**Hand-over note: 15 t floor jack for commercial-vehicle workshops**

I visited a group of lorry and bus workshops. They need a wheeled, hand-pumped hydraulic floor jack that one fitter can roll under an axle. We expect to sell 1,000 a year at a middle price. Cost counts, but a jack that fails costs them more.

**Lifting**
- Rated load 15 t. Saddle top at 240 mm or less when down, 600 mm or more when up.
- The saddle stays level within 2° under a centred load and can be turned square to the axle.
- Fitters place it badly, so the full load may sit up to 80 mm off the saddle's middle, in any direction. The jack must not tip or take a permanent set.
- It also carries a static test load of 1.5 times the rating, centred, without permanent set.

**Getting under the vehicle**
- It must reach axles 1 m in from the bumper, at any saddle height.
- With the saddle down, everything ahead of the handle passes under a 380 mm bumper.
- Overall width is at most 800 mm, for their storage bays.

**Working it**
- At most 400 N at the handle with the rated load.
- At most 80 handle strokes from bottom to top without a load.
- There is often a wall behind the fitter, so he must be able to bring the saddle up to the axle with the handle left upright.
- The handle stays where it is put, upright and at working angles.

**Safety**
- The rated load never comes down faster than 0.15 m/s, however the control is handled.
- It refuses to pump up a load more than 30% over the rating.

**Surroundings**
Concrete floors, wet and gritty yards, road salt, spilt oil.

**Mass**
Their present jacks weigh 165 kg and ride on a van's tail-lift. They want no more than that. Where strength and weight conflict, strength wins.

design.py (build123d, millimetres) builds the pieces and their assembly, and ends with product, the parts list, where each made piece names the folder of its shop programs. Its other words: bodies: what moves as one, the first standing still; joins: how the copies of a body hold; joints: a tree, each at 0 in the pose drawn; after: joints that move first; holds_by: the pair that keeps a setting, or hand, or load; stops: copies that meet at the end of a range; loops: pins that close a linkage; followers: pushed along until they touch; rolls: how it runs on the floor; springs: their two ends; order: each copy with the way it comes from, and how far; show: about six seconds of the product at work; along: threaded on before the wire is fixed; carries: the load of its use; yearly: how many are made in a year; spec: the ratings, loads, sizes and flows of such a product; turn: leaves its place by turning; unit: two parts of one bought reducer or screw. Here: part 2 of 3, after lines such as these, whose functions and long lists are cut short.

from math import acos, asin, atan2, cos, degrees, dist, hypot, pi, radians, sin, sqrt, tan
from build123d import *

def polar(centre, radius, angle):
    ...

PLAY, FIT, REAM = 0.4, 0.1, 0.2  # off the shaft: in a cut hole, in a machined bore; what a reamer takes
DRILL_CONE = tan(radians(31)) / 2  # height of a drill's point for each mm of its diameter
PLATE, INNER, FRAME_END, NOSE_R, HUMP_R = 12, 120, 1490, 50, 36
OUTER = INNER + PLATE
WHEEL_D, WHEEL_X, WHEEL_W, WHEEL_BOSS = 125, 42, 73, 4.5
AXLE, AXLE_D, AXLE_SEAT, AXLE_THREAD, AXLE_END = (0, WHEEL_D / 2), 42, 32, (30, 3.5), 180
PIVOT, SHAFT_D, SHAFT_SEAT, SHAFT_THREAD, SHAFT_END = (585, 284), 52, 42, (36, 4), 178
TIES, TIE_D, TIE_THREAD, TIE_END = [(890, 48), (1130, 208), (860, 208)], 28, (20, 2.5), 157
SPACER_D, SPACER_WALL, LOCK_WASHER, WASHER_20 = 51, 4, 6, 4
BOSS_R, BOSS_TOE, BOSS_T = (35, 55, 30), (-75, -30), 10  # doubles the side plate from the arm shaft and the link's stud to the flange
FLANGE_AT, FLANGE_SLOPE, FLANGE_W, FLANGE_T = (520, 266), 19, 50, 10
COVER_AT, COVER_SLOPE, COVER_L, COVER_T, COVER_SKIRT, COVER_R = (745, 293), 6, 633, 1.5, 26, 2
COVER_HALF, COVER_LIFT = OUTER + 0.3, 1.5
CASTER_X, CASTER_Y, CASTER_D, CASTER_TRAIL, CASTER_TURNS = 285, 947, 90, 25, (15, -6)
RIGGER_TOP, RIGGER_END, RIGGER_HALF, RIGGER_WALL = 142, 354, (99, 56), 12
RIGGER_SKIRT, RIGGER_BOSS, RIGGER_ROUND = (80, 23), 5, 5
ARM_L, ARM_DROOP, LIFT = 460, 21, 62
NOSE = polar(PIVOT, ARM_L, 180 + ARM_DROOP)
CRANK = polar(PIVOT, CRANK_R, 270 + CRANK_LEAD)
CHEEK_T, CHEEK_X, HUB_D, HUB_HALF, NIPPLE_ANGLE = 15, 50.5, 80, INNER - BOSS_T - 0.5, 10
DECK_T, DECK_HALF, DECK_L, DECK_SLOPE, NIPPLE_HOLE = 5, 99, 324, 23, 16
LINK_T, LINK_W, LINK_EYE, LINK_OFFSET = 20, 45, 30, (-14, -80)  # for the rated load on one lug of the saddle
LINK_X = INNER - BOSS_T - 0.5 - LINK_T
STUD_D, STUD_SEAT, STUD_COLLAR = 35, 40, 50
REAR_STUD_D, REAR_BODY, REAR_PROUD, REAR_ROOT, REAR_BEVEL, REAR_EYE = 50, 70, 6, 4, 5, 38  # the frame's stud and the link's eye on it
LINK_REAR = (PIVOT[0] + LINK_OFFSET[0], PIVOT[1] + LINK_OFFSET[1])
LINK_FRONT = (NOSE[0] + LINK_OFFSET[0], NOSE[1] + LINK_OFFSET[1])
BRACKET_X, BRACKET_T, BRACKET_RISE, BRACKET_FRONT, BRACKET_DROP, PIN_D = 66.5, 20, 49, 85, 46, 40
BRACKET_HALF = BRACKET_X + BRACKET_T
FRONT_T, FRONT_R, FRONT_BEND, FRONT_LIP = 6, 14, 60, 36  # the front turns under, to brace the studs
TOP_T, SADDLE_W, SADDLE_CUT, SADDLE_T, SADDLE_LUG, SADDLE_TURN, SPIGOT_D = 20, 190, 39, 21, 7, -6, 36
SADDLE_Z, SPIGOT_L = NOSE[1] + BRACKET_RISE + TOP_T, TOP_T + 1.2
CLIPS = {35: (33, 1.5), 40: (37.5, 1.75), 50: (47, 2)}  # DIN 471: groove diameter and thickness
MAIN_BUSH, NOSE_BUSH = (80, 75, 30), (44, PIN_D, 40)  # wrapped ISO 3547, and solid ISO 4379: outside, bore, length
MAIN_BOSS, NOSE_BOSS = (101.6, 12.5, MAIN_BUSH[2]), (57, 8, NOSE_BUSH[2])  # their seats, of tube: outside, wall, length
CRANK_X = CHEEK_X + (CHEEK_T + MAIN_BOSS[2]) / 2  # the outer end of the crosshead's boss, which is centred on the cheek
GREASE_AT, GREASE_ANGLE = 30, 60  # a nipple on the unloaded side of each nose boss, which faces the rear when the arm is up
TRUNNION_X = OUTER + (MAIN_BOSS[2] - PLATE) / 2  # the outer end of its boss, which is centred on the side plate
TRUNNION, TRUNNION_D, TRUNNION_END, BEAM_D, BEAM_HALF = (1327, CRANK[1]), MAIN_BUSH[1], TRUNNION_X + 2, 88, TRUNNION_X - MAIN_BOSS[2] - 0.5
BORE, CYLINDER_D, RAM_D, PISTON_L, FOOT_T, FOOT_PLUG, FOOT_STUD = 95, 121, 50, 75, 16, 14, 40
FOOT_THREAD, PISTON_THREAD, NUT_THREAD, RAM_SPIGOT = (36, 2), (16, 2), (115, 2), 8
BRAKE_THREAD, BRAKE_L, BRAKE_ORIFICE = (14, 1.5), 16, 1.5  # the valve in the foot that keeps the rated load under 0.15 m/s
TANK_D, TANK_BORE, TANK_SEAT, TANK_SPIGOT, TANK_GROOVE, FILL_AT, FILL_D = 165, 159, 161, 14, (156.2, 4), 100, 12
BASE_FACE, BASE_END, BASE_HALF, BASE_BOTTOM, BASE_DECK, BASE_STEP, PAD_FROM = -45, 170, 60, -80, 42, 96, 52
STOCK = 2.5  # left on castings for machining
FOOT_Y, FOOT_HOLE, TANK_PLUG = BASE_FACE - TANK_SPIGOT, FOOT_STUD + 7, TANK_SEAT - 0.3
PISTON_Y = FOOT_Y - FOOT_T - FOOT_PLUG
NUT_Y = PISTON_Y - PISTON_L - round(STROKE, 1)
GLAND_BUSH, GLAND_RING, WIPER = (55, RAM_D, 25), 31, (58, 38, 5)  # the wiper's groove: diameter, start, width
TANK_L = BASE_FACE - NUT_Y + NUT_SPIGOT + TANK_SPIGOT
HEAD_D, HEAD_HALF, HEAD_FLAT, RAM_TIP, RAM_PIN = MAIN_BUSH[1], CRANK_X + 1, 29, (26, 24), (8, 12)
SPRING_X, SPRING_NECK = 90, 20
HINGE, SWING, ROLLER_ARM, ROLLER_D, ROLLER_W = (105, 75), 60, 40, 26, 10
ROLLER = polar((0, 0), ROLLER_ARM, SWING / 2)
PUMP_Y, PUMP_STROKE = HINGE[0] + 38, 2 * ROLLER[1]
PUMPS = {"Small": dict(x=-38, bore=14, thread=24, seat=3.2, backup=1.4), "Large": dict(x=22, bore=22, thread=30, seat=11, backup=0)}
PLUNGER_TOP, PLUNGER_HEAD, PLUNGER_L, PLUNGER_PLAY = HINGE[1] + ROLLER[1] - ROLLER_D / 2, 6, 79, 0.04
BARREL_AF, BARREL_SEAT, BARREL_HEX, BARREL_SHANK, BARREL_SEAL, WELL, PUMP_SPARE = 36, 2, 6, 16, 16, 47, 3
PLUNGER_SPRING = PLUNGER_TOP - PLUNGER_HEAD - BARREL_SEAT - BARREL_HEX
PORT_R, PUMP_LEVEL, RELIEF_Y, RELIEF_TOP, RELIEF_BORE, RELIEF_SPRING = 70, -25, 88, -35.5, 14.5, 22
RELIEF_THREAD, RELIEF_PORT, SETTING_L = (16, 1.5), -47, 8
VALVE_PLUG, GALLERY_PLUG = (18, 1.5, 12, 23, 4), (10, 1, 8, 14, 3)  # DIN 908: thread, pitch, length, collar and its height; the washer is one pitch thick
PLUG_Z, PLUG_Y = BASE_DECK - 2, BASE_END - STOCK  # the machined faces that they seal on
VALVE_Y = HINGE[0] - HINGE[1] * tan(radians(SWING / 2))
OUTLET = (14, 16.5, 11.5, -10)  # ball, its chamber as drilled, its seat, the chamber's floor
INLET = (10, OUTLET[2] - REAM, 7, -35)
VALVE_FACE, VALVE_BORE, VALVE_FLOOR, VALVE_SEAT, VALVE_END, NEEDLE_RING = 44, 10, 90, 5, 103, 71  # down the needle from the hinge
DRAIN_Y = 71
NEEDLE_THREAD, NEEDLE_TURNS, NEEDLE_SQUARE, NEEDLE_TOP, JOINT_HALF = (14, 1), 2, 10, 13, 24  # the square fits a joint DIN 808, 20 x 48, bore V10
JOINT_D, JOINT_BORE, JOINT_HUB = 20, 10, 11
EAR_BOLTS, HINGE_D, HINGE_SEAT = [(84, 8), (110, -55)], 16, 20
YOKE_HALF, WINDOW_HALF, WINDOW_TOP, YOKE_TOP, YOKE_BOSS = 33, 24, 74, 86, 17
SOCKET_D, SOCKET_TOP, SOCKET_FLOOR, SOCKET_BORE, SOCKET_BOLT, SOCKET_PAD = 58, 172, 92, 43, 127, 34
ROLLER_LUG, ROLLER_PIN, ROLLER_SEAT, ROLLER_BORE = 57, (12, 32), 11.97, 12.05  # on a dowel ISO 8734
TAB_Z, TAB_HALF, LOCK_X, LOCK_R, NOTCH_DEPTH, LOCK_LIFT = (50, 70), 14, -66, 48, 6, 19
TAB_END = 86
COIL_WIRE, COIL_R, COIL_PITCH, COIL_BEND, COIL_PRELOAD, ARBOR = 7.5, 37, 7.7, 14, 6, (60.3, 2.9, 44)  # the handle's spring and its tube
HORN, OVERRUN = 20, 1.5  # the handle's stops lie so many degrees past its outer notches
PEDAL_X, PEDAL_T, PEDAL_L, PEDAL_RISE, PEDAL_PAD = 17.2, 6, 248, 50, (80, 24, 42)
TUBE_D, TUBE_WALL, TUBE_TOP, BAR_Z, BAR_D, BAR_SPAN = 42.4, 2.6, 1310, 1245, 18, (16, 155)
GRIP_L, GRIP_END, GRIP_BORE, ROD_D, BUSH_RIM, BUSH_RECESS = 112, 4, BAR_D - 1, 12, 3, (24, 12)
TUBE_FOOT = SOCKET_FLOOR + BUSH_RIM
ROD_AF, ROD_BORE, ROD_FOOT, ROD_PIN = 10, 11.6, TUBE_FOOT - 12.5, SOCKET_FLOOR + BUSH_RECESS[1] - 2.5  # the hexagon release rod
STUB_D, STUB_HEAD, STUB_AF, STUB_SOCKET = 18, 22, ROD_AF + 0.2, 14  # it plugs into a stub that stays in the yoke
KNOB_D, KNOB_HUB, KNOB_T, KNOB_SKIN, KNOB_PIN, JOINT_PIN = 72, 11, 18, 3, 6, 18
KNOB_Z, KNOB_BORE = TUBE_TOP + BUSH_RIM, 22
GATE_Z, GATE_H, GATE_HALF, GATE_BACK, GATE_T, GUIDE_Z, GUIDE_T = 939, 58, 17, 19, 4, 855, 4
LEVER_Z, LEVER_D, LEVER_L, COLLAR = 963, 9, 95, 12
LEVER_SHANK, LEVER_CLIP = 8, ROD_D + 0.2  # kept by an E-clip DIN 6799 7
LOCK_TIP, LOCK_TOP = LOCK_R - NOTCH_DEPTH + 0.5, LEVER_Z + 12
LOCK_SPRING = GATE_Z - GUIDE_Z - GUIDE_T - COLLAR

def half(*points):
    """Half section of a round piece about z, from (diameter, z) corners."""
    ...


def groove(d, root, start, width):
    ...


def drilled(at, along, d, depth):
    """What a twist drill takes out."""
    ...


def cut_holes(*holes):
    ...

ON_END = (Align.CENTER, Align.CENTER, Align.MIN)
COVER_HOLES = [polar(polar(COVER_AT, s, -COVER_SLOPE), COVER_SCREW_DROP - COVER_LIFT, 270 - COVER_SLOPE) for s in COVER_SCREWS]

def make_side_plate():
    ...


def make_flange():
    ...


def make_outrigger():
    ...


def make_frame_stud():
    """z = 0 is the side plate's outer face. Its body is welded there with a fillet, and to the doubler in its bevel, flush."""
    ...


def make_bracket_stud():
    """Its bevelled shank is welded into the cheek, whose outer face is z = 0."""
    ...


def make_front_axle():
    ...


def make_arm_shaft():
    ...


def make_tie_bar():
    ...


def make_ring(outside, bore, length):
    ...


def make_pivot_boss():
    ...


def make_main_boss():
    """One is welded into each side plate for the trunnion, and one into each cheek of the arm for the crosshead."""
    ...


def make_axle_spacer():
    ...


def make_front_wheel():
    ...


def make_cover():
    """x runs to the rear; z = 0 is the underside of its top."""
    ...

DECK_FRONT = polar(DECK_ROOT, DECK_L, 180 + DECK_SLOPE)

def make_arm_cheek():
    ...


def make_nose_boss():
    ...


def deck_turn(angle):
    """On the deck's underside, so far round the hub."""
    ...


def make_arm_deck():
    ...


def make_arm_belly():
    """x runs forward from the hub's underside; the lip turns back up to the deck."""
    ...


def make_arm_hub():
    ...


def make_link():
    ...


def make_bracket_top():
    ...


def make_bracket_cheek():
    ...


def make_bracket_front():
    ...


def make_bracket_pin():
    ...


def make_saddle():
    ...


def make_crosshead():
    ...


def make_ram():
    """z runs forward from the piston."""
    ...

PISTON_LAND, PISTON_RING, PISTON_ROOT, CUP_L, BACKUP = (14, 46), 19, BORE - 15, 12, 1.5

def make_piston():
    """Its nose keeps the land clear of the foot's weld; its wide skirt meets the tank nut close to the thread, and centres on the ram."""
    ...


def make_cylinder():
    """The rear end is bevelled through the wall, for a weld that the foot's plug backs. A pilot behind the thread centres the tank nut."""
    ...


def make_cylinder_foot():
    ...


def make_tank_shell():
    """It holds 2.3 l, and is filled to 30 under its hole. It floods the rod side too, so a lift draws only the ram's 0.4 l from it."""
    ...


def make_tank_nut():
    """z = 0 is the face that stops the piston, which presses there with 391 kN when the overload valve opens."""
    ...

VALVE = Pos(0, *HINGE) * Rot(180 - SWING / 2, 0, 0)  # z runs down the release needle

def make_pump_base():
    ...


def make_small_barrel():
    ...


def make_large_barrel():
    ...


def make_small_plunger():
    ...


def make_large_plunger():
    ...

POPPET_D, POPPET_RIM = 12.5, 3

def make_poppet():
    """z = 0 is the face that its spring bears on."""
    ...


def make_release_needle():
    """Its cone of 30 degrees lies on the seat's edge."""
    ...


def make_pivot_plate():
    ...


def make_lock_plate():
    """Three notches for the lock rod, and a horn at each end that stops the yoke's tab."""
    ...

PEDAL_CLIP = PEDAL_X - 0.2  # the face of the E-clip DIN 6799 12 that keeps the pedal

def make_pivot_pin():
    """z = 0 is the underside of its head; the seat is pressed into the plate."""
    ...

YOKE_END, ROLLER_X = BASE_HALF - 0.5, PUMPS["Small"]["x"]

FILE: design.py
def yoke_casting():
    """Parted at y = 0; the origin is on the hinge."""
    top, toe = SOCKET_TOP + STOCK, (ROLLER[0], ROLLER[1])
    with BuildPart() as casting:
        with BuildSketch(Plane.XZ) as front:
            Rectangle(2 * YOKE_HALF, YOKE_TOP, align=(Align.CENTER, Align.MIN))
            Rectangle(2 * WINDOW_HALF, WINDOW_TOP, align=(Align.CENTER, Align.MIN), mode=Mode.SUBTRACT)
            fillet(front.vertices().group_by(Axis.Y)[-1], 4)
        extrude(amount=50, both=True, taper=1)
        with BuildSketch(Plane.YZ):
            Polygon((-YOKE_BOSS + 1, 0), (YOKE_BOSS - 1, 0), (YOKE_BOSS - 1, toe[1] - 11.5), (toe[0], toe[1] - 11), (toe[0] + 5, toe[1] + 10),
                    (YOKE_HALF, 45), (YOKE_HALF, YOKE_TOP), (-YOKE_HALF, YOKE_TOP), (-YOKE_HALF, 40), align=None)
            with Locations(toe):
                Circle(11)
        extrude(amount=YOKE_HALF, both=True, mode=Mode.INTERSECT)
        with Locations((YOKE_HALF, 0, 0)):  # only the left leg carries a roller
            add(Solid.make_box(2 * YOKE_HALF, 20, 45, Plane((-YOKE_HALF, YOKE_HALF, 0))), mode=Mode.SUBTRACT)
        with BuildPart():  # the lug that is slotted for the roller
            with BuildSketch(Plane.XZ), Locations((-ROLLER_LUG, 0)):
                Rectangle(ROLLER_LUG - WINDOW_HALF - 2, 40, align=(Align.MIN, Align.MIN))
            extrude(amount=50, both=True, taper=1)
            with BuildSketch(Plane.YZ):
                Polygon((-12, 5), (YOKE_BOSS - 1, toe[1] - 11.5), (toe[0], toe[1] - 11), (toe[0], toe[1] + 11), (0, toe[1] + 12), align=None)
                with Locations(toe):
                    Circle(11)
            extrude(amount=-YOKE_END, mode=Mode.INTERSECT)
        with BuildPart():  # the two bosses
            with BuildSketch(Plane.XZ):
                Rectangle(2 * (YOKE_END + STOCK), 3 * YOKE_BOSS)
                Rectangle(2 * WINDOW_HALF, 3 * YOKE_BOSS, mode=Mode.SUBTRACT)
            extrude(amount=2 * YOKE_BOSS, both=True, taper=1)
            Cylinder(YOKE_BOSS, 3 * YOKE_END, rotation=(0, 90, 0), mode=Mode.INTERSECT)
        revolve(half((0, YOKE_TOP - 2), (SOCKET_D + 6, YOKE_TOP - 2), (SOCKET_D, YOKE_TOP + 4), (SOCKET_D, SOCKET_TOP - 13), (SOCKET_D + 4, SOCKET_TOP - 10), (SOCKET_D + 4, top - 0.7), (0, top + 1.5)))
        with BuildSketch(Plane.XZ):
            with Locations((-YOKE_HALF + 5, TAB_Z[0])):
                RectangleRounded(TAB_END - YOKE_HALF + 5, TAB_Z[1] - TAB_Z[0], 3, align=(Align.MAX, Align.MIN))
        extrude(amount=TAB_HALF, both=True, taper=1)
        with BuildSketch(Plane.XZ), Locations((0, SOCKET_BOLT)):
            Circle(15)
        extrude(amount=SOCKET_PAD, taper=3)
    return casting.part


def make_yoke():
    with BuildPart() as yoke:
        add(yoke_casting())
        split(bisect_by=Plane.XY.offset(SOCKET_TOP), keep=Keep.BOTTOM)
        with Locations(*[Plane((side * YOKE_END, 0, 0), z_dir=(side, 0, 0)) for side in (-1, 1)]):
            Cylinder(YOKE_BOSS + 1, 5, align=ON_END, mode=Mode.SUBTRACT)
        with Locations((0, 0, SOCKET_TOP)):
            Hole(SOCKET_BORE / 2, SOCKET_TOP - SOCKET_FLOOR)
        with Locations((0, 0, SOCKET_FLOOR)):
            Hole(STUB_D / 2, 25)
        with Locations((LOCK_X, 0, TAB_Z[1])):
            Hole(ROD_D / 2 + 0.25, 25)
        with Locations(Plane.YZ):
            Hole(HINGE_D / 2)
        with Locations((ROLLER_X, *ROLLER)):
            with Locations((0, -ROLLER_D / 2 - 1, 0)):
                Box(ROLLER_W, 40, 44, align=(Align.CENTER, Align.MIN, Align.CENTER), mode=Mode.SUBTRACT)
            Cylinder(ROLLER_SEAT / 2, 50, rotation=(0, 90, 0), mode=Mode.SUBTRACT)
        add(drilled((0, -SOCKET_PAD, SOCKET_BOLT), (0, 1, 0), 12, 22), mode=Mode.SUBTRACT)
    return yoke.part


def make_roller():
    with BuildPart() as roller:
        revolve(half((ROLLER_BORE, 0), (ROLLER_D - 1, 0), (ROLLER_D, 0.5), (ROLLER_D, ROLLER_W - 0.9), (ROLLER_D - 1, ROLLER_W - 0.4), (ROLLER_BORE, ROLLER_W - 0.4)))
    return roller.part


def make_pedal_lever():
    # its toe presses the large plunger, and the roof of the yoke's window bears on its heel
    end, heel_r = polar((0, 0), PEDAL_L, PEDAL_RISE), 8
    heel = (24, WINDOW_TOP + 24 * tan(radians(1)) - heel_r)
    under = polar(end, 16, PEDAL_RISE - 90)
    seat = polar(end, PEDAL_PAD[0], PEDAL_RISE + 180)
    with BuildPart() as lever:
        with BuildSketch() as outline:
            Polygon((0, 0), (YOKE_BOSS - 3, ROLLER[1] - 11), (ROLLER[0], ROLLER[1] - 11), (ROLLER[0] + 12, ROLLER[1] + 8), under, end, seat, (42, 66),
                    heel, polar(heel, heel_r, 160), polar((0, 0), YOKE_BOSS - 2, 160), align=None)
            for centre, radius in (((0, 0), YOKE_BOSS - 2), (ROLLER, ROLLER_D / 2), (heel, heel_r)):
                with Locations(centre):
                    Circle(radius)
            cut_holes(((0, 0), HINGE_D + PLAY))
        extrude(amount=PEDAL_T)
    return lever.part


def make_pedal_pad():
    length, narrow, wide = PEDAL_PAD
    with BuildPart() as pad:
        with BuildSketch() as outline:
            Polygon((-narrow / 2, -length), (narrow / 2, -length), (wide / 2, 0), (-wide / 2, 0), align=None)
            fillet(outline.vertices(), 3)
        extrude(amount=PEDAL_T)
    return pad.part


def make_handle_tube():
    with BuildPart() as tube:
        add(make_ring(TUBE_D, TUBE_D - 2 * TUBE_WALL, TUBE_TOP - TUBE_FOOT))
        with Locations(Plane.YZ), Locations((0, BAR_Z - TUBE_FOOT)):
            Hole(BAR_D / 2 + 0.1)
        add(drilled((0, -TUBE_D / 2, SOCKET_BOLT - TUBE_FOOT), (0, 1, 0), 12.5, 10), mode=Mode.SUBTRACT)
    return tube.part


def make_handle_bar():
    return make_ring(BAR_D, BAR_D - 4, BAR_SPAN[1] - BAR_SPAN[0])


def make_grip():
    middle = GRIP_L / 2
    with BuildPart() as grip:
        with BuildSketch(Plane.XZ):
            with BuildLine():
                Polyline((11.5, 6), (15, 3.5), (15, 0), (GRIP_BORE / 2, 0), (GRIP_BORE / 2, GRIP_L - GRIP_END), (0, GRIP_L - GRIP_END),
                         (0, GRIP_L), (16, GRIP_L), (16, GRIP_L - 3.5), (12.5, GRIP_L - 6))
                ThreePointArc((11.5, 6), (15.5, middle), (12.5, GRIP_L - 6))
            make_face()
            with Locations(*[(16, middle + step) for step in (-5, 0, 5)]):
                Circle(1.2, mode=Mode.SUBTRACT)
        revolve()
    return grip.part


def make_rod_bush():  # one in each end of the tube
    d, bore, (recess, depth) = TUBE_D - 2 * TUBE_WALL - 0.3, ROD_BORE + 0.2, BUSH_RECESS
    with BuildPart() as bush:
        revolve(half((bore, -18), (d - 2, -18), (d, -17), (d, 0), (TUBE_D - 0.4, 0), (TUBE_D - 0.4, BUSH_RIM),
                     (recess, BUSH_RIM), (recess, BUSH_RIM - depth), (bore, BUSH_RIM - depth)))
    return bush.part


ROD_L = KNOB_Z + KNOB_BORE - 1 - ROD_FOOT
ROD_PINS = (ROD_PIN - ROD_FOOT, KNOB_Z + KNOB_PIN - ROD_FOOT)


def make_release_rod():
    with BuildPart() as rod:
        with BuildSketch():
            RegularPolygon(ROD_AF / 2, 6, major_radius=False)
        extrude(amount=ROD_L)
        with Locations(Plane.XZ), Locations(*[(0, z) for z in ROD_PINS]):
            Hole(2)
    return rod.part


def make_release_stub():
    """It hangs in the yoke by its head, and is pinned to the joint. The handle lifts off its hexagon socket."""
    tip, journal, start = JOINT_BORE - 0.05, STUB_D - 0.2, WINDOW_TOP + 1
    with BuildPart() as stub:
        revolve(half((0, JOINT_HUB), (tip - 1, JOINT_HUB), (tip, JOINT_HUB + 0.5), (tip, JOINT_HALF), (ROD_D, JOINT_HALF), (ROD_D, start), (journal, start), (journal, SOCKET_FLOOR),
                     (STUB_HEAD, SOCKET_FLOOR), (STUB_HEAD, TUBE_FOOT), (STUB_AF + 5, TUBE_FOOT), (STUB_AF, TUBE_FOOT - 2.5), (0, TUBE_FOOT - 2.5)))
        add(drilled((0, 0, TUBE_FOOT), (0, 0, -1), STUB_AF, STUB_SOCKET + 1), mode=Mode.SUBTRACT)
        with BuildSketch(Plane.XY.offset(TUBE_FOOT)):
            RegularPolygon(STUB_AF / 2, 6, major_radius=False)
        extrude(amount=-STUB_SOCKET, mode=Mode.SUBTRACT)
        with Locations(Plane.XZ), Locations((0, JOINT_PIN)):
            Hole(2)
    return stub.part


def make_spring_arbor():
    d, wall, length = ARBOR
    return make_ring(d, d - 2 * wall, length)


# One leg of the handle's spring lies behind the yoke's tab, the other on the base's beam; places are (y, z) from the hinge
COIL_TIP, COIL_X = (TAB_HALF + COIL_WIRE / 2, TAB_Z[1]), -BASE_HALF - PLATE - 1 - COIL_WIRE / 2
COIL_KNEE = (COIL_TIP[0] - COIL_BEND, sqrt((COIL_R + COIL_BEND) ** 2 - (COIL_TIP[0] - COIL_BEND) ** 2))
COIL_START, COIL_REACH = degrees(atan2(COIL_KNEE[1], COIL_KNEE[0])), COIL_R + (COIL_WIRE + BEAM_D) / 2

COIL_END = 180 + degrees(atan2(HINGE[1], HINGE[0]) - acos(COIL_REACH / hypot(*HINGE)))
COIL_ANGLE, COIL_LEG = 4 * 360 + COIL_END - COIL_START, round(sqrt(hypot(*HINGE) ** 2 - COIL_REACH**2)) + 15
COIL_L, COIL_KINK, COIL_SET = COIL_PITCH * COIL_ANGLE / 360, 30, 7  # so far along, the long leg is set so many degrees inward, clear of the trunnion's boss
COIL_PATH = [(*polar(polar((0, 0), COIL_R, COIL_END), s, COIL_END + 90), 0.05 - COIL_L + max(s - COIL_KINK, 0) * tan(radians(COIL_SET))) for s in (0, COIL_KINK, COIL_LEG)]


def make_handle_spring():
    """It winds tighter as the handle goes down, and with the plungers' springs bears 5 to 7 Nm more than the handle's weight."""
    with BuildPart() as spring:
        with Locations((0, 0, -COIL_L - COIL_WIRE / 2)):
            add(make_ring(2 * COIL_R + COIL_WIRE + 0.1, 2 * COIL_R - COIL_WIRE - 0.1, COIL_L + COIL_WIRE + 0.05))
        with BuildLine() as knee:
            leg = Line(COIL_TIP, (COIL_TIP[0], COIL_KNEE[1]))
            TangentArc(leg @ 1, polar((0, 0), COIL_R, COIL_START), tangent=leg % 1)
        with BuildSketch(Plane(COIL_TIP, z_dir=(0, 1, 0))):
            Circle(COIL_WIRE / 2)
        sweep(path=knee.wire())
        with BuildLine() as foot:
            FilletPolyline(*COIL_PATH, radius=COIL_BEND)
        with BuildSketch(Plane(COIL_PATH[0], z_dir=polar((0, 0), 1, COIL_END + 90))):
            Circle(COIL_WIRE / 2)
        sweep(path=foot.wire())
    return spring.part


def knob_lobes(inset, z):
    with BuildSketch(Plane.XY.offset(z), mode=Mode.PRIVATE) as lobes:
        Circle(KNOB_D / 2 - inset)
        with PolarLocations(KNOB_D / 2 + 7, 8, 22.5):
            Circle(11 + inset, mode=Mode.SUBTRACT)
        fillet(lobes.vertices(), 6 - inset)
    return lobes.sketch


def knob_moulding():
    """z = 0 is the parting, at the rim's lower edge."""
    with BuildPart() as knob:
        loft([knob_lobes(0, 0), knob_lobes(0.5, KNOB_T)])
        fillet(knob.edges().group_by(Axis.Z)[-1], 3)
        loft([knob_lobes(KNOB_SKIN, 0), knob_lobes(KNOB_SKIN + 0.5, KNOB_T - KNOB_SKIN)], mode=Mode.SUBTRACT)
        roof = KNOB_T - KNOB_SKIN
        revolve(half((29.2, -KNOB_HUB), (34, -KNOB_HUB), (35, roof), (28.2, roof)))
        revolve(half((ROD_BORE + 1.5, -KNOB_HUB), (17, -KNOB_HUB), (18, roof), (ROD_BORE - 1.5, roof), (ROD_BORE - 0.5, 1 - KNOB_HUB)))
        with BuildSketch(Plane.XY.offset(roof)), PolarLocations(11.7, 4, 45):  # ribs
            Rectangle(8.4, 2.4)
        extrude(amount=-roof - KNOB_HUB + 2, taper=1)
    return knob.part


def make_knob():
    with BuildPart() as knob:
        add(knob_moulding())
        add(drilled((0, 0, -KNOB_HUB), (0, 0, 1), ROD_BORE, KNOB_BORE), mode=Mode.SUBTRACT)
        with Locations(Plane.XZ), Locations((0, KNOB_PIN - KNOB_HUB)):
            Hole(2)
    return knob.part


GATE_LEG = -LOCK_X - sqrt((TUBE_D / 2) ** 2 - (GATE_HALF - GATE_T) ** 2)
GATE_SLOT, GATE_DIP = LEVER_D + 1, 3
GATE_LIP = 8  # the rear leg ends so far past the rod


def make_lock_bracket():
    """About the lock rod. The lever rises in the slot and turns to the front, into the notch."""
    low = LEVER_Z - GATE_Z
    high = low + LOCK_LIFT
    with BuildPart() as bracket:
        with BuildSketch():
            for inset, mode in ((0, Mode.ADD), (GATE_T, Mode.SUBTRACT)):
                with Locations((inset - GATE_BACK, 0)):
                    RectangleRounded(100, 2 * (GATE_HALF - inset), 2 * GATE_T - inset, align=(Align.MIN, Align.CENTER), mode=mode)
            split(bisect_by=Plane.YZ.offset(GATE_LEG), keep=Keep.BOTTOM)
            with Locations((GATE_LIP, 0)):
                Rectangle(GATE_LEG, GATE_HALF, align=(Align.MIN, Align.MIN), mode=Mode.SUBTRACT)
        extrude(amount=GATE_H)
        with BuildSketch(Plane.YZ), Locations((0, (low + high) / 2)):
            SlotCenterToCenter(LOCK_LIFT, GATE_SLOT, rotation=90)
        extrude(amount=-GATE_BACK, mode=Mode.SUBTRACT)
        with BuildSketch(Plane.XZ):
            with Locations((0, high)):
                Rectangle(GATE_BACK, GATE_SLOT, align=(Align.MAX, Align.CENTER))
            with Locations((0, high - GATE_DIP / 2)):
                SlotCenterToCenter(GATE_DIP, GATE_SLOT, rotation=90)
        extrude(amount=GATE_HALF, mode=Mode.SUBTRACT)
    return bracket.part


def make_guide_tab():
    r = GATE_HALF - GATE_T - 0.1
    with BuildPart() as tab:
        with BuildSketch():
            Circle(r)
            Rectangle(-LOCK_X, 2 * r, align=(Align.MIN, Align.CENTER))
            cut_holes(((0, 0), ROD_D + 1), ((-LOCK_X, 0), TUBE_D))
        extrude(amount=GUIDE_T)
    return tab.part


def make_lock_rod():
    with BuildPart() as rod:
        Cylinder(ROD_D / 2, LOCK_TOP - LOCK_TIP, align=ON_END)
        with Locations(Plane.YZ), Locations((0, LEVER_Z - LOCK_TIP)):
            Hole(LEVER_SHANK / 2)
    return rod.part


def make_lock_lever():
    d, tip = LEVER_SHANK - 0.05, -LEVER_CLIP - 3
    with BuildPart() as lever:
        revolve(half((0, tip), (d - 1, tip), (d, tip + 0.5), *groove(d, 7, -LEVER_CLIP - 1, 1), (d, 0), (LEVER_D, 0), (LEVER_D, LEVER_L - 1.5), (LEVER_D - 3, LEVER_L), (0, LEVER_L)))
    return lever.part


# ---------------------------------------------------------------- springs: wire, outside diameter, active coils, free and fitted length

def seated(ball, chamber, seat, floor):
    """Height of a check ball's centre."""
    return floor - (chamber - seat) * DRILL_CONE + sqrt(ball**2 - seat**2) / 2


CHECK_Z, INLET_Z, HOOKS = seated(*OUTLET) + 5.6, seated(*INLET) + 3.58, dist(CRANK, TIES[1])
SPRINGS = {"plunger": (2.5, 38, 5.5, 104, PLUNGER_SPRING), "relief": (2.7, 13.6, 5, 27.3, RELIEF_SPRING), "check": (0.8, 10, 12, 35, PLUG_Z + VALVE_PLUG[1] - VALVE_PLUG[2] - CHECK_Z),
           "inlet": (0.5, 8, 8, 19, seated(*OUTLET) - 6.07 - INLET_Z), "lock": (1.6, 18, 11, 88, LOCK_SPRING), "return": (3.5, 28, 110, 430, HOOKS - SPRING_NECK)}


def make_spring(name):
    wire, outside, _, _, length = SPRINGS[name]
    return make_ring(outside, outside - 2 * wire, length)


def make_plunger_spring():
    return make_spring("plunger")


def make_relief_spring():
    return make_spring("relief")


def make_check_spring():
    return make_spring("check")


def make_inlet_spring():
    return make_spring("inlet")


def make_lock_spring():
    return make_spring("lock")


def make_return_spring():  # its hooks lie in the necks of crosshead and tie bar, and are not drawn
    return make_spring("return")


# ---------------------------------------------------------------- bought parts

def make_hexagon(flats, height, bore=0):
    with BuildPart() as nut:
        edge = 0.06 * flats
        revolve(half((bore, 0), (flats - 0.4, 0), (1.2 * flats, edge), (1.2 * flats, height - edge), (flats - 0.4, height), (bore, height)))
        with BuildSketch():
            RegularPolygon(flats / 2, 6, major_radius=False)
        extrude(amount=height, mode=Mode.INTERSECT)
    return nut.part


def make_bolt(d, length, flats, head):
    with BuildPart() as bolt:
        add(make_hexagon(flats, head))
        Cylinder(d / 2, length, align=(Align.CENTER, Align.CENTER, Align.MAX))
    return bolt.part


def make_socket_screw(key, *outline):
    top = outline[-1][1]
    with BuildPart() as screw:
        revolve(half((0, outline[0][1]), *outline, (0, top)))
        with BuildSketch(Plane.XY.offset(top)):
            RegularPolygon(key / 2, 6, major_radius=False)
        extrude(amount=-0.6 * key, mode=Mode.SUBTRACT)
    return screw.part


def make_plug(d, length):
    return make_socket_screw(min(d / 2, 8), (d, -length), (d, 0))


def make_collar_plug(d, _, length, collar, high):
    return make_socket_screw(min(d / 2, 8), (d, -length), (d, 0), (collar, 0), (collar, high))


def make_bush(outside, bore, length):
    return make_ring(outside + 0.04, bore, length)


def make_greased_bush(outside, bore, length):
    with BuildPart() as bush:
        add(make_bush(outside, bore, length))
        with Locations((0, bore / 2, length / 2)):
            Box(4, 1.2, length - 8, mode=Mode.SUBTRACT)
        add(drilled((0, outside / 2, GREASE_AT), (0, -1, 0), 3, outside / 2), mode=Mode.SUBTRACT)
    return bush.part


def make_split_ring(outside, bore, thick, gap):
    with BuildPart() as ring:
        add(make_ring(outside, bore, thick))
        Box(outside, gap, thick, align=(Align.MIN, Align.CENTER, Align.MIN), mode=Mode.SUBTRACT)
    return ring.part


def make_o_ring(bore, cord):
    with BuildPart() as ring:
        Torus((bore + cord) / 2, cord / 2)
    return ring.part


def make_round(*outline):
    with BuildPart() as piece:
        revolve(half(*outline))
    return piece.part


def make_cup():
    """Its lips are at z = 0."""
    inner, outer = PISTON_ROOT, BORE
    return make_round((inner - 1, 0), (inner + 4, 0), (inner + 6.5, 5), (outer - 6.5, 5), (outer - 4, 0), (outer + 1, 0), (outer, 6), (outer, CUP_L), (inner, CUP_L), (inner, 6))


def make_wiper():
    d, _, width = WIPER
    return make_round((RAM_D + 2, 0), (d, 0), (d, width), (RAM_D + 3.8, width), (RAM_D + 1.5, width + 3), (RAM_D - 0.8, width + 3))


def make_dowel(d, length):
    return make_round((0, 0), (0.8 * d, 0), (d, 0.1 * d), (d, length - 0.1 * d), (0.8 * d, length), (0, length))


def make_ball(d):
    with BuildPart() as ball:
        Sphere(d / 2)
    return ball.part


def make_nipple():
    with BuildPart() as nipple:
        add(make_hexagon(7, 3))
        revolve(half((0, -5.5), (6, -5.5), (6, 1), (4.5, 3), (4.5, 6), (6.5, 7.5), (6.5, 9), (3.5, 11), (0, 11)))
    return nipple.part


def make_collar():
    with BuildPart() as collar:
        add(make_ring(22, ROD_D, COLLAR))
        add(drilled((0, -11, COLLAR / 2), (0, 1, 0), 6, 8), mode=Mode.SUBTRACT)
    return collar.part


def make_joint_fork(square):
    with BuildPart() as fork:
        with BuildSketch(Plane.YZ):
            Rectangle(7, JOINT_HUB + 1, align=(Align.CENTER, Align.MIN))
            Circle(3.5)
            Circle(2, mode=Mode.SUBTRACT)
        extrude(amount=JOINT_D, both=True)
        Box(13.6, 10, 30, mode=Mode.SUBTRACT)
        Cylinder(JOINT_D / 2, 30, mode=Mode.INTERSECT)
        with Locations((0, 0, JOINT_HUB)):
            Cylinder(JOINT_D / 2, JOINT_HALF - JOINT_HUB, align=ON_END)
        if square:
            Box(NEEDLE_SQUARE, NEEDLE_SQUARE, JOINT_HALF, align=ON_END, mode=Mode.SUBTRACT)
        else:
            Hole(JOINT_BORE / 2)
            with Locations(Plane.XZ), Locations((0, JOINT_PIN)):
                Hole(2)
    return fork.part


def make_joint_cross():
    with BuildPart() as cross:
        Box(13.5, 13.5, 7)
        with Locations(Plane.YZ, Plane.XZ):
            Cylinder(1.97, JOINT_D - 1)
    return cross.part


CASTER_SEAT = RIGGER_TOP - RIGGER_SKIRT[1]


def make_caster_stem():
    return make_round((0, -24), (30, -24), (30, -19.2), (20, -19.2), (20, -8), (104, -8), (104, -2), (100, 0), (20, 0), (20, 52), (17, 54), (0, 54))


def make_caster_fork():
    """z = 0 is the floor."""
    axle = (-CASTER_TRAIL, CASTER_D / 2)
    with BuildPart() as fork:
        with BuildSketch(Plane.YZ):
            Polygon((-28, CASTER_SEAT - 15), polar(axle, 19, 180), polar(axle, 19, -30), (28, CASTER_SEAT - 30), (28, CASTER_SEAT - 15), align=None)
            with Locations(axle):
                Circle(19)
        extrude(amount=48, both=True)
        Box(54, 120, 2 * CASTER_SEAT, mode=Mode.SUBTRACT)
        with Locations((0, 0, CASTER_SEAT - 19)):
            add(make_ring(108, 20.2, 10.9))
        with Locations(Plane.YZ), Locations(axle):
            Cylinder(9.95, 116)
            with Locations(Pos(0, 0, 48), Pos(0, 0, -56)):
                add(make_hexagon(27, 8))
    return fork.part


def make_caster_wheel():
    side = [(20, 26.5), (34, 26.5), (36, 17), (CASTER_D - 22, 17), (CASTER_D - 18, 21), (CASTER_D - 6, 21), (CASTER_D, 8)]
    return make_round(*side, *[(d, -z) for d, z in side[::-1]])


# ---------------------------------------------------------------- assembly

SIDES = (-1, 1)
UNIT = Pos(0, *TRUNNION)
HANDLE = UNIT * Pos(0, *HINGE)
LOCK = HANDLE * Pos(LOCK_X, 0, 0)
CASTERS = [Pos(side * CASTER_X, CASTER_Y, 0) * Rot(0, 0, turn) for side, turn in zip(SIDES, CASTER_TURNS)]
CASTER_AXLE = Pos(0, -CASTER_TRAIL, CASTER_D / 2) * Rot(0, 90, 0)
COLLARS = (TAB_Z[1] + 1, GUIDE_Z - LOCK_LIFT - COLLAR, GUIDE_Z + GUIDE_T)
NIPPLE_WAY = (0, sin(radians(NIPPLE_ANGLE)), cos(radians(NIPPLE_ANGLE)))


def outward(side, x, place):
    """On the left (-1) or right (1), x from the middle, with z pointing outward."""
    return Pos(side * x, *place) * Rot(0, 90 * side, 0)


def upright(side, x, thick, place=(0, 0)):
    """A plate that stands lengthwise, x from the middle to its inner face."""
    return Pos(side * (x + thick / 2) - thick / 2, *place) * Plane.YZ.location


def forward(y):
    """On the cylinder's axis, with z pointing to the front."""
    return UNIT * Pos(0, y, 0) * Rot(90, 0, 0)


def relief(pump, drop=0):
    """Under a poppet that lies on its seat."""
    edge = RELIEF_TOP + (RELIEF_BORE - pump["seat"]) * DRILL_CONE
    return UNIT * Pos(pump["x"], RELIEF_Y, edge - (POPPET_D - pump["seat"]) / 2 - POPPET_RIM - drop)


def pump_at(pump, z, y=PUMP_Y):
    return UNIT * Pos(pump["x"], y, z)


if __name__ == "__main__":
    small, large = PUMPS.values()
    pumps = (small, large)
    side_plate, flange, outrigger, frame_stud, bracket_stud = make_side_plate(), make_flange(), make_outrigger(), make_frame_stud(), make_bracket_stud()
    tie_bar, wheel, arm_cheek, link, bracket_cheek = make_tie_bar(), make_front_wheel(), make_arm_cheek(), make_link(), make_bracket_cheek()
    poppet, pivot_pin, bar, grip, guide_tab = make_poppet(), make_pivot_pin(), make_handle_bar(), make_grip(), make_guide_tab()
    plunger_spring, relief_spring, check_spring, return_spring = make_plunger_spring(), make_relief_spring(), make_check_spring(), make_return_spring()
    inlet_spring, pivot_boss, rod_bush = make_inlet_spring(), make_pivot_boss(), make_rod_bush()
    main_boss, nose_boss, main_bush, nose_bush = make_main_boss(), make_nose_boss(), make_bush(*MAIN_BUSH), make_greased_bush(*NOSE_BUSH)
    main_seats = [outward(-s, -x, place) for x, place in ((TRUNNION_X, TRUNNION), (CRANK_X, CRANK)) for s in SIDES]
    nose_seats = [Pos(0, *NOSE) * Rot(GREASE_ANGLE, 0, 0) * outward(-s, -CHEEK_X - CHEEK_T, (0, 0)) for s in SIDES]
    caster_stem, caster_fork, caster_wheel, collar = make_caster_stem(), make_caster_fork(), make_caster_wheel(), make_collar()
    axle_washer, axle_nut = make_ring(48, 30.5, LOCK_WASHER), make_hexagon(46, 28.6, 30)
    shaft_washer, shaft_nut = make_ring(58, 36.5, LOCK_WASHER), make_hexagon(55, 34.7, 36)
    washer20, nut20, washer12 = make_ring(33.6, 20.2, WASHER_20), make_hexagon(30, 18, 20), make_ring(24, 13, 2.5)
    stud_clip, pin_clip, rear_clip = make_split_ring(44, *CLIPS[STUD_D], 4), make_split_ring(50, *CLIPS[PIN_D], 4), make_split_ring(60, *CLIPS[REAR_STUD_D], 4)
    bolt20, bolt30 = make_bolt(12, 20, 18, 7.5), make_bolt(12, 30, 18, 7.5)
    cover_screw = make_socket_screw(4, (6, -12), (6, 0), (10.5, 0), (10.5, 0.8), (8.5, 2.5), (5.5, 3.3))
    outlet_ball, inlet_ball, tank_ring = make_ball(OUTLET[0]), make_ball(INLET[0]), make_o_ring(156, 3)
    valve_plug, gallery_plug, valve_washer, gallery_washer = make_collar_plug(*VALVE_PLUG), make_collar_plug(*GALLERY_PLUG), make_ring(22, 18.2, 1.5), make_ring(13.5, 10.2, 1)
    setting_screw, collar_screw = make_plug(RELIEF_THREAD[0], SETTING_L), make_plug(6, 6)
    cover = Pos(0, *COVER_AT) * Rot(-COVER_SLOPE, 0, 0) * Pos(0, 0, COVER_LIFT) * Rot(0, 0, 90)
    saddle = Pos(0, NOSE[0], SADDLE_Z) * Rot(0, 0, SADDLE_TURN)
    hub, deck = Pos(0, *PIVOT) * Rot(-NIPPLE_ANGLE, 0, 0), Pos(0, *DECK_FRONT) * Rot(DECK_SLOPE, 0, 0) * Rot(0, 0, 90)
    nipples = [hub * Pos(0, 0, HUB_D / 2), *[seat * Pos(0, NOSE_BOSS[0] / 2, GREASE_AT) * Rot(-90, 0, 0) for seat in nose_seats]]
    pull = Vector(0, TIES[1][0] - CRANK[0], TIES[1][1] - CRANK[1])
    socket_bolt = HANDLE * Pos(0, -SOCKET_PAD, SOCKET_BOLT) * Rot(90, 0, 0)
    collars = [*[LOCK * Pos(0, 0, z) for z in COLLARS], HANDLE * Pos(0, 0, WINDOW_TOP - 0.5 - COLLAR)]  # the last keeps the release stub from lifting
    assembly = Compound(children=[
        *[upright(s, INNER, PLATE) * side_plate for s in SIDES],  # Side plate
        *[Pos(s * (OUTER + FLANGE_W / 2), *FLANGE_AT) * Rot(FLANGE_SLOPE, 0, 0) * Rot(0, 0, -90) * flange for s in SIDES],  # Flange
        *[Pos(s * OUTER, CASTER_Y, RIGGER_TOP - RIGGER_ROUND) * Rot(0, 0, 90 - 90 * s) * outrigger for s in SIDES],  # Outrigger

        *[outward(-s, -OUTER, LINK_REAR) * frame_stud for s in SIDES],  # Frame stud
        *[upright(s, INNER - BOSS_T, BOSS_T, PIVOT) * pivot_boss for s in SIDES],  # Pivot boss
        *[seat * main_boss for seat in main_seats],  # Main boss
        *[seat * main_bush for seat in main_seats],  # Main bush
        outward(1, 0, AXLE) * make_front_axle(),  # Front axle-1
        outward(1, 0.5 - WHEEL_X, AXLE) * make_axle_spacer(),  # Axle spacer-1
        *[outward(s, WHEEL_X + WHEEL_W / 2, AXLE) * wheel for s in SIDES],  # Front wheel
        *[outward(s, OUTER, AXLE) * axle_washer for s in SIDES],  # Axle washer
        *[outward(s, OUTER + LOCK_WASHER, AXLE) * Rot(0, 0, 15) * axle_nut for s in SIDES],  # Axle nut
        outward(1, 0, PIVOT) * make_arm_shaft(),  # Arm shaft-1
        *[outward(s, OUTER, PIVOT) * shaft_washer for s in SIDES],  # Shaft washer
        *[outward(s, OUTER + LOCK_WASHER, PIVOT) * Rot(0, 0, 30) * shaft_nut for s in SIDES],  # Shaft nut
        *[outward(1, 0, p) * tie_bar for p in TIES],  # Tie bar
        *[outward(s, OUTER, p) * washer20 for s in SIDES for p in TIES],  # Tie washer
        *[outward(s, OUTER + WASHER_20, p) * nut20 for s in SIDES for p in TIES],  # Tie nut
        *[c * Pos(0, 0, CASTER_SEAT) * caster_stem for c in CASTERS],  # Caster stem
        *[c * caster_fork for c in CASTERS],  # Caster fork
        *[c * CASTER_AXLE * caster_wheel for c in CASTERS],  # Caster wheel
        *[c * Pos(0, 0, RIGGER_TOP + RIGGER_BOSS) * washer20 for c in CASTERS],  # Caster washer
        *[c * Pos(0, 0, RIGGER_TOP + RIGGER_BOSS + WASHER_20) * nut20 for c in CASTERS],  # Caster nut
        cover * make_cover(),  # Cover-1
        *[outward(s, COVER_HALF + COVER_T, p) * cover_screw for s in SIDES for p in COVER_HOLES],  # Cover screw
        *[upright(s, CHEEK_X, CHEEK_T) * arm_cheek for s in SIDES],  # Arm cheek
        *[seat * nose_boss for seat in nose_seats],  # Nose boss
        *[seat * nose_bush for seat in nose_seats],  # Nose bush
        deck * make_arm_deck(),  # Arm deck-1
        deck * deck_turn(180) * make_arm_belly(),  # Arm belly-1
        hub * Plane.YZ.location * make_arm_hub(),  # Arm hub-1
        *[place * make_nipple() for place in nipples],  # Grease nipple
        *[upright(s, LINK_X, LINK_T, LINK_FRONT) * Rot(0, 0, ARM_DROOP) * link for s in SIDES],  # Link
        *[outward(-s, 0.5 - LINK_X, LINK_REAR) * rear_clip for s in SIDES],  # Rear link clip
        *[outward(s, LINK_X + LINK_T + 0.5, LINK_FRONT) * stud_clip for s in SIDES],  # Front link clip
        Pos(0, NOSE[0], SADDLE_Z - TOP_T) * make_bracket_top(),  # Bracket top-1
        *[upright(s, BRACKET_X, BRACKET_T, NOSE) * bracket_cheek for s in SIDES],  # Bracket cheek
        Plane((0, NOSE[0] - BRACKET_FRONT + FRONT_T + 2, NOSE[1] + BRACKET_RISE), (0, 0, -1), (0, -1, 0)).location * make_bracket_front(),  # Bracket front-1
        *[outward(s, BRACKET_HALF, LINK_FRONT) * bracket_stud for s in SIDES],  # Bracket stud
        outward(1, 0, NOSE) * make_bracket_pin(),  # Bracket pin-1
        *[outward(s, BRACKET_HALF + 0.5, NOSE) * pin_clip for s in SIDES],  # Pin clip
        saddle * make_saddle(),  # Saddle-1
        saddle * Pos(0, 0, -SPIGOT_L - 4) * make_ring(44, 13.5, 4),  # Saddle washer-1
        saddle * Pos(0, 0, -SPIGOT_L - 4) * Rot(180, 0, 0) * bolt20,  # Saddle bolt-1
        outward(1, 0, CRANK) * make_crosshead(),  # Crosshead-1
        Pos(0, CRANK[0] + HEAD_FLAT - RAM_PIN[1], CRANK[1] - 30) * make_ring(RAM_PIN[0], 5, 60),  # Ram pin-1
        forward(PISTON_Y - PISTON_L + RAM_SPIGOT) * make_ram(),  # Ram-1
        forward(PISTON_Y) * make_piston(),  # Piston-1
        forward(PISTON_Y - PISTON_RING) * make_cup(),  # Piston seal-1
        forward(PISTON_Y - PISTON_RING - CUP_L) * make_split_ring(BORE, PISTON_ROOT, BACKUP, 0.2),  # Back-up ring-1
        *[Plane((s * SPRING_X, *CRANK), z_dir=pull).offset(SPRING_NECK / 2).location * return_spring for s in SIDES],  # Return spring
        UNIT * make_pump_base(),  # Pump base-1
        forward(FOOT_Y) * make_cylinder_foot(),  # Cylinder foot-1
        forward(FOOT_Y + FOOT_STUD) * make_ring(BRAKE_THREAD[0], BRAKE_ORIFICE, BRAKE_L),  # Lowering valve-1
        forward(FOOT_Y + 1.15) * make_o_ring(38, 3),  # Foot seal-1
        forward(FOOT_Y - FOOT_T) * make_cylinder(),  # Cylinder-1
        forward(BASE_FACE) * make_tank_shell(),  # Tank shell-1
        *[forward(y) * tank_ring for y in (BASE_FACE - TANK_SPIGOT / 2, BASE_FACE - TANK_L + TANK_SPIGOT / 2)],  # Tank seal
        forward(NUT_Y) * make_tank_nut(),  # Tank nut-1
        forward(NUT_Y - GLAND_RING) * make_o_ring(RAM_D - 1, 4),  # Ram seal-1
        forward(NUT_Y - 0.5) * make_bush(*GLAND_BUSH),  # Guide bush-1
        forward(NUT_Y - WIPER[1]) * make_wiper(),  # Wiper-1
        UNIT * Pos(0, BASE_FACE - FILL_AT, TANK_D / 2) * make_round((0, -8), (11, -8), (13.5, -4), (12.3, -3.5), (12.3, 0), (20, 0), (18, 4), (0, 4)),  # Fill plug-1
        *[pump_at(p, seated(*INLET), VALVE_Y) * inlet_ball for p in pumps],  # Inlet ball
        *[pump_at(p, INLET_Z, VALVE_Y) * inlet_spring for p in pumps],  # Inlet spring
        *[pump_at(p, seated(*OUTLET), VALVE_Y) * outlet_ball for p in pumps],  # Outlet ball
        *[pump_at(p, CHECK_Z, VALVE_Y) * check_spring for p in pumps],  # Check spring
        *[pump_at(p, PLUG_Z, VALVE_Y) * valve_washer for p in pumps],  # Valve washer
        *[pump_at(p, PLUG_Z + VALVE_PLUG[1], VALVE_Y) * valve_plug for p in pumps],  # Valve plug
        *[pump_at(p, PUMP_LEVEL, PLUG_Y) * Rot(-90, 0, 0) * gallery_washer for p in pumps],  # Gallery washer
        *[pump_at(p, PUMP_LEVEL, PLUG_Y + GALLERY_PLUG[1]) * Rot(-90, 0, 0) * gallery_plug for p in pumps],  # Gallery plug
        UNIT * Pos(0, DRAIN_Y, BASE_BOTTOM) * Rot(180, 0, 0) * make_plug(10, 8),  # Drain plug-1
        *[relief(p) * poppet for p in pumps],  # Poppet
        *[relief(p, RELIEF_SPRING) * relief_spring for p in pumps],  # Relief spring
        *[relief(p, RELIEF_SPRING + SETTING_L) * Rot(180, 0, 0) * setting_screw for p in pumps],  # Setting screw
        *[pump_at(p, BASE_BOTTOM, RELIEF_Y) * Rot(180, 0, 0) * make_plug(RELIEF_THREAD[0], 8) for p in pumps],  # Relief cap
        pump_at(small, 0) * make_ring(30, 24.2, BARREL_SEAT),  # Small copper washer-1
        pump_at(large, 0) * make_ring(36, 30.2, BARREL_SEAT),  # Large copper washer-1
        pump_at(small, BARREL_SEAT) * make_small_barrel(),  # Small barrel-1
        pump_at(large, BARREL_SEAT) * make_large_barrel(),  # Large barrel-1
        pump_at(small, BARREL_SEAT + BARREL_SEAL) * make_o_ring(13.5, 2.5),  # Small plunger seal-1
        pump_at(small, BARREL_SEAT + BARREL_SEAL + 1.6) * make_split_ring(18.1, small["bore"], small["backup"], 0.2),  # Plunger back-up ring-1
        pump_at(large, BARREL_SEAT + BARREL_SEAL) * make_o_ring(21.5, 2.5),  # Large plunger seal-1
        *[pump_at(p, BARREL_SEAT + BARREL_HEX) * plunger_spring for p in pumps],  # Plunger spring
        pump_at(small, PLUNGER_TOP) * make_small_plunger(),  # Small plunger-1
        pump_at(large, PLUNGER_TOP) * make_large_plunger(),  # Large plunger-1
        UNIT * VALVE * make_release_needle(),  # Release needle-1
        UNIT * VALVE * Pos(0, 0, NEEDLE_RING) * make_o_ring(7.5, 1.5),  # Needle seal-1
        UNIT * VALVE * Rot(0, 0, 90) * make_joint_fork(True),  # Lower joint fork-1
        UNIT * VALVE * make_joint_cross(),  # Joint cross-1
        HANDLE * make_joint_fork(False),  # Upper joint fork-1
        HANDLE * upright(-1, BASE_HALF, PLATE) * make_lock_plate(),  # Lock plate-1
        HANDLE * outward(-1, BASE_HALF + PLATE, (0, 0)) * make_spring_arbor(),  # Spring arbor-1
        HANDLE * Pos(COIL_X, 0, 0) * Plane.YZ.location * make_handle_spring(),  # Handle spring-1
        HANDLE * upright(1, BASE_HALF, PLATE) * make_pivot_plate(),  # Pivot plate-1
        *[UNIT * outward(s, BASE_HALF + PLATE, p) * bolt30 for s in SIDES for p in EAR_BOLTS],  # Plate bolt
        *[HANDLE * outward(s, BASE_HALF + PLATE, (0, 0)) * pivot_pin for s in SIDES],  # Pivot pin
        HANDLE * outward(-1, -PEDAL_CLIP, (0, 0)) * Rot(0, 0, 90) * make_split_ring(23, 12, 1.3, 10),  # Pedal clip-1
        HANDLE * make_yoke(),  # Yoke-1
        HANDLE * outward(1, ROLLER_X - ROLLER_W / 2 + 0.2, ROLLER) * make_roller(),  # Roller-1
        HANDLE * outward(1, 1 - ROLLER_LUG, ROLLER) * make_dowel(*ROLLER_PIN),  # Roller pin-1
        HANDLE * upright(1, PEDAL_X, PEDAL_T) * make_pedal_lever(),  # Pedal lever-1
        HANDLE * Rot(PEDAL_RISE, 0, 0) * Pos(PEDAL_X + PEDAL_T / 2, PEDAL_L + 5, 0) * make_pedal_pad(),  # Pedal pad-1
        HANDLE * Pos(0, 0, TUBE_FOOT) * make_handle_tube(),  # Handle tube-1
        socket_bolt * washer12,  # Handle washer-1
        socket_bolt * Pos(0, 0, 2.5) * bolt20,  # Handle bolt-1
        *[HANDLE * outward(s, BAR_SPAN[0], (0, BAR_Z)) * bar for s in SIDES],  # Handle bar
        *[HANDLE * outward(s, BAR_SPAN[1] + GRIP_END - GRIP_L, (0, BAR_Z)) * grip for s in SIDES],  # Grip
        *[HANDLE * place * rod_bush for place in (Pos(0, 0, TUBE_TOP), Pos(0, 0, TUBE_FOOT) * Rot(180, 0, 0))],  # Rod bush
        HANDLE * make_release_stub(),  # Release stub-1
        HANDLE * Pos(0, 0, ROD_FOOT) * make_release_rod(),  # Release rod-1
        HANDLE * Pos(0, 0, KNOB_Z + KNOB_HUB) * make_knob(),  # Knob-1
        HANDLE * Pos(0, 10, JOINT_PIN) * Rot(90, 0, 0) * make_ring(4, 2.4, 20),  # Joint pin-1
        HANDLE * Pos(0, 10, ROD_PIN) * Rot(90, 0, 0) * make_ring(4, 2.4, 20),  # Rod pin-1
        HANDLE * Pos(0, 16, KNOB_Z + KNOB_PIN) * Rot(90, 0, 0) * make_ring(4, 2.4, 32),  # Knob pin-1
        LOCK * Pos(0, 0, GATE_Z) * make_lock_bracket(),  # Lock bracket-1
        *[LOCK * Pos(0, 0, z) * guide_tab for z in (GUIDE_Z, GATE_Z)],  # Guide tab
        LOCK * Pos(0, 0, LOCK_TIP) * make_lock_rod(),  # Lock rod-1
        LOCK * outward(-1, ROD_D / 2, (0, LEVER_Z)) * make_lock_lever(),  # Lock lever-1
        LOCK * outward(1, LEVER_CLIP - ROD_D / 2, (0, LEVER_Z)) * make_split_ring(14, 7, 0.9, 5.8),  # Lever clip-1
        *[place * collar for place in collars],  # Collar
        *[place * Pos(0, -12, COLLAR / 2) * Rot(90, 0, 0) * collar_screw for place in collars],  # Collar screw

        LOCK * Pos(0, 0, COLLARS[2] + COLLAR) * make_lock_spring(),  # Lock spring-1
    ])

# ---------------------------------------------------------------- product

ORANGE, BLACK, ZINC, DARK, BRIGHT = "#f26a14 paint", "black paint", "zinc steel", "blackened steel", "steel"
S355, S235, CRMO, CASE, IRON = "structural steel S355", "mild steel S235", "alloy steel 42CrMo4", "case-hardening steel 16MnCr5", "ductile iron"
# the 42CrMo4, bars and the tank nut's casting, is bought quenched and tempered to about 30 HRC
MADE = [
    (S355, ORANGE, ["Side plate", "Flange", "Frame stud", "Pivot boss", "Arm cheek", "Arm deck", "Arm hub", "Link", "Bracket top", "Bracket cheek", "Bracket front",
                    "Bracket stud", "Main boss", "Nose boss", "Lock plate", "Spring arbor", "Pivot plate", "Pedal pad", "Arm belly"]),
    (S355, BRIGHT, ["Cylinder", "Cylinder foot"]),
    ("steel C45", ORANGE, ["Pedal lever"]),
    (S355, BLACK, ["Handle tube", "Handle bar"]),
    (S235, BLACK, ["Lock bracket", "Guide tab", "Tank shell"]),
    (S235, DARK, ["Axle spacer"]),
    (S235, ZINC, ["Release rod"]),
    ("steel C45", ZINC, ["Release stub"]),
    ("steel DC01", ORANGE, ["Cover"]),
    ("cast steel", ORANGE, ["Outrigger"]),
    ("cast steel", BLACK, ["Saddle", "Pump base"]),
    (IRON, BLACK, ["Front wheel"]),
    (CRMO, BLACK, ["Tank nut"]),
    (IRON, ORANGE, ["Yoke"]),
    (IRON, BRIGHT, ["Piston"]),
    (CRMO, DARK, ["Front axle", "Arm shaft", "Bracket pin", "Crosshead", "Small barrel", "Large barrel", "Pivot pin"]),
    (CRMO, BRIGHT, ["Release needle", "Poppet"]),
    (CRMO, "chrome", ["Ram"]),
    (CRMO, ZINC, ["Lock rod", "Lock lever"]),
    ("steel C45", ZINC, ["Tie bar"]),
    (CASE, BRIGHT, ["Small plunger", "Large plunger", "Roller"]),
    ("spring steel", BRIGHT, ["Relief spring", "Check spring", "Inlet spring", "Lock spring", "Return spring"]),
    ("spring steel", DARK, ["Plunger spring", "Handle spring"]),  # these two are shot-peened as well
    ("rubber NBR", "black rubber", ["Grip"]),
    ("PA6-GF30", "black plastic", ["Knob"]),
    ("acetal (POM)", "black plastic", ["Rod bush"]),
]


def thread(male, d, pitch, start, end, place=Location()):
    return {"male": male, "d": d, "pitch": pitch, "from": at(place * Pos(0, 0, start)), "to": at(place * Pos(0, 0, end))}


def bought(name, finish=ZINC, *threads, **more):
    return {"bought": name, "finish": finish, **({"threads": list(threads)} if threads else {}), **more}


def copies(name, *numbers):
    return [f"{name}-{n}" for n in numbers or (1, 2)]


def one(*names):
    return [f"{name}-1" for name in names]


def at(place):
    return [round(v, 3) for v in place.position]


def way(place):
    return [round(v, 6) for v in Plane(place).z_dir]


def hinge(name, on, moves, point, axis=(-1, 0, 0), **more):
    return {"name": name, "type": "hinge", "on": on, "moves": moves, "at": list(point), "axis": list(axis), **more}


def put(names, source=None, travel=60, **more):
    return {"put": names if isinstance(names, list) else [names], **({"from": list(source), "travel": travel} if source else {}), **more}


def group(name, *steps):
    return {"group": name, "steps": list(steps)}


def plunged(angle):
    """How far a plunger is down at this angle of the handle."""
    return ROLLER[1] - polar((0, 0), ROLLER_ARM, SWING / 2 - angle)[1]


def pair(name, travel=60):
    """The left copy from the left, the right one from the right."""
    return [put(f"{name}-{n}", (side, 0, 0), travel) for n, side in enumerate(SIDES, 1)]


UP, DOWN, LEFT, RIGHT, FRONT, REAR = (0, 0, 1), (0, 0, -1), (-1, 0, 0), (1, 0, 0), (0, -1, 0), (0, 1, 0)
NEEDLE_OUT, STOPS = [-v for v in way(VALVE)], (-OVERRUN, SWING + OVERRUN)
RATING, PRESSURE = 147000, 51  # N on the saddle, and the MPa that lift it from the bottom against friction
WIRE, COIL_D, COILS, FREE, FITTED = SPRINGS["relief"]
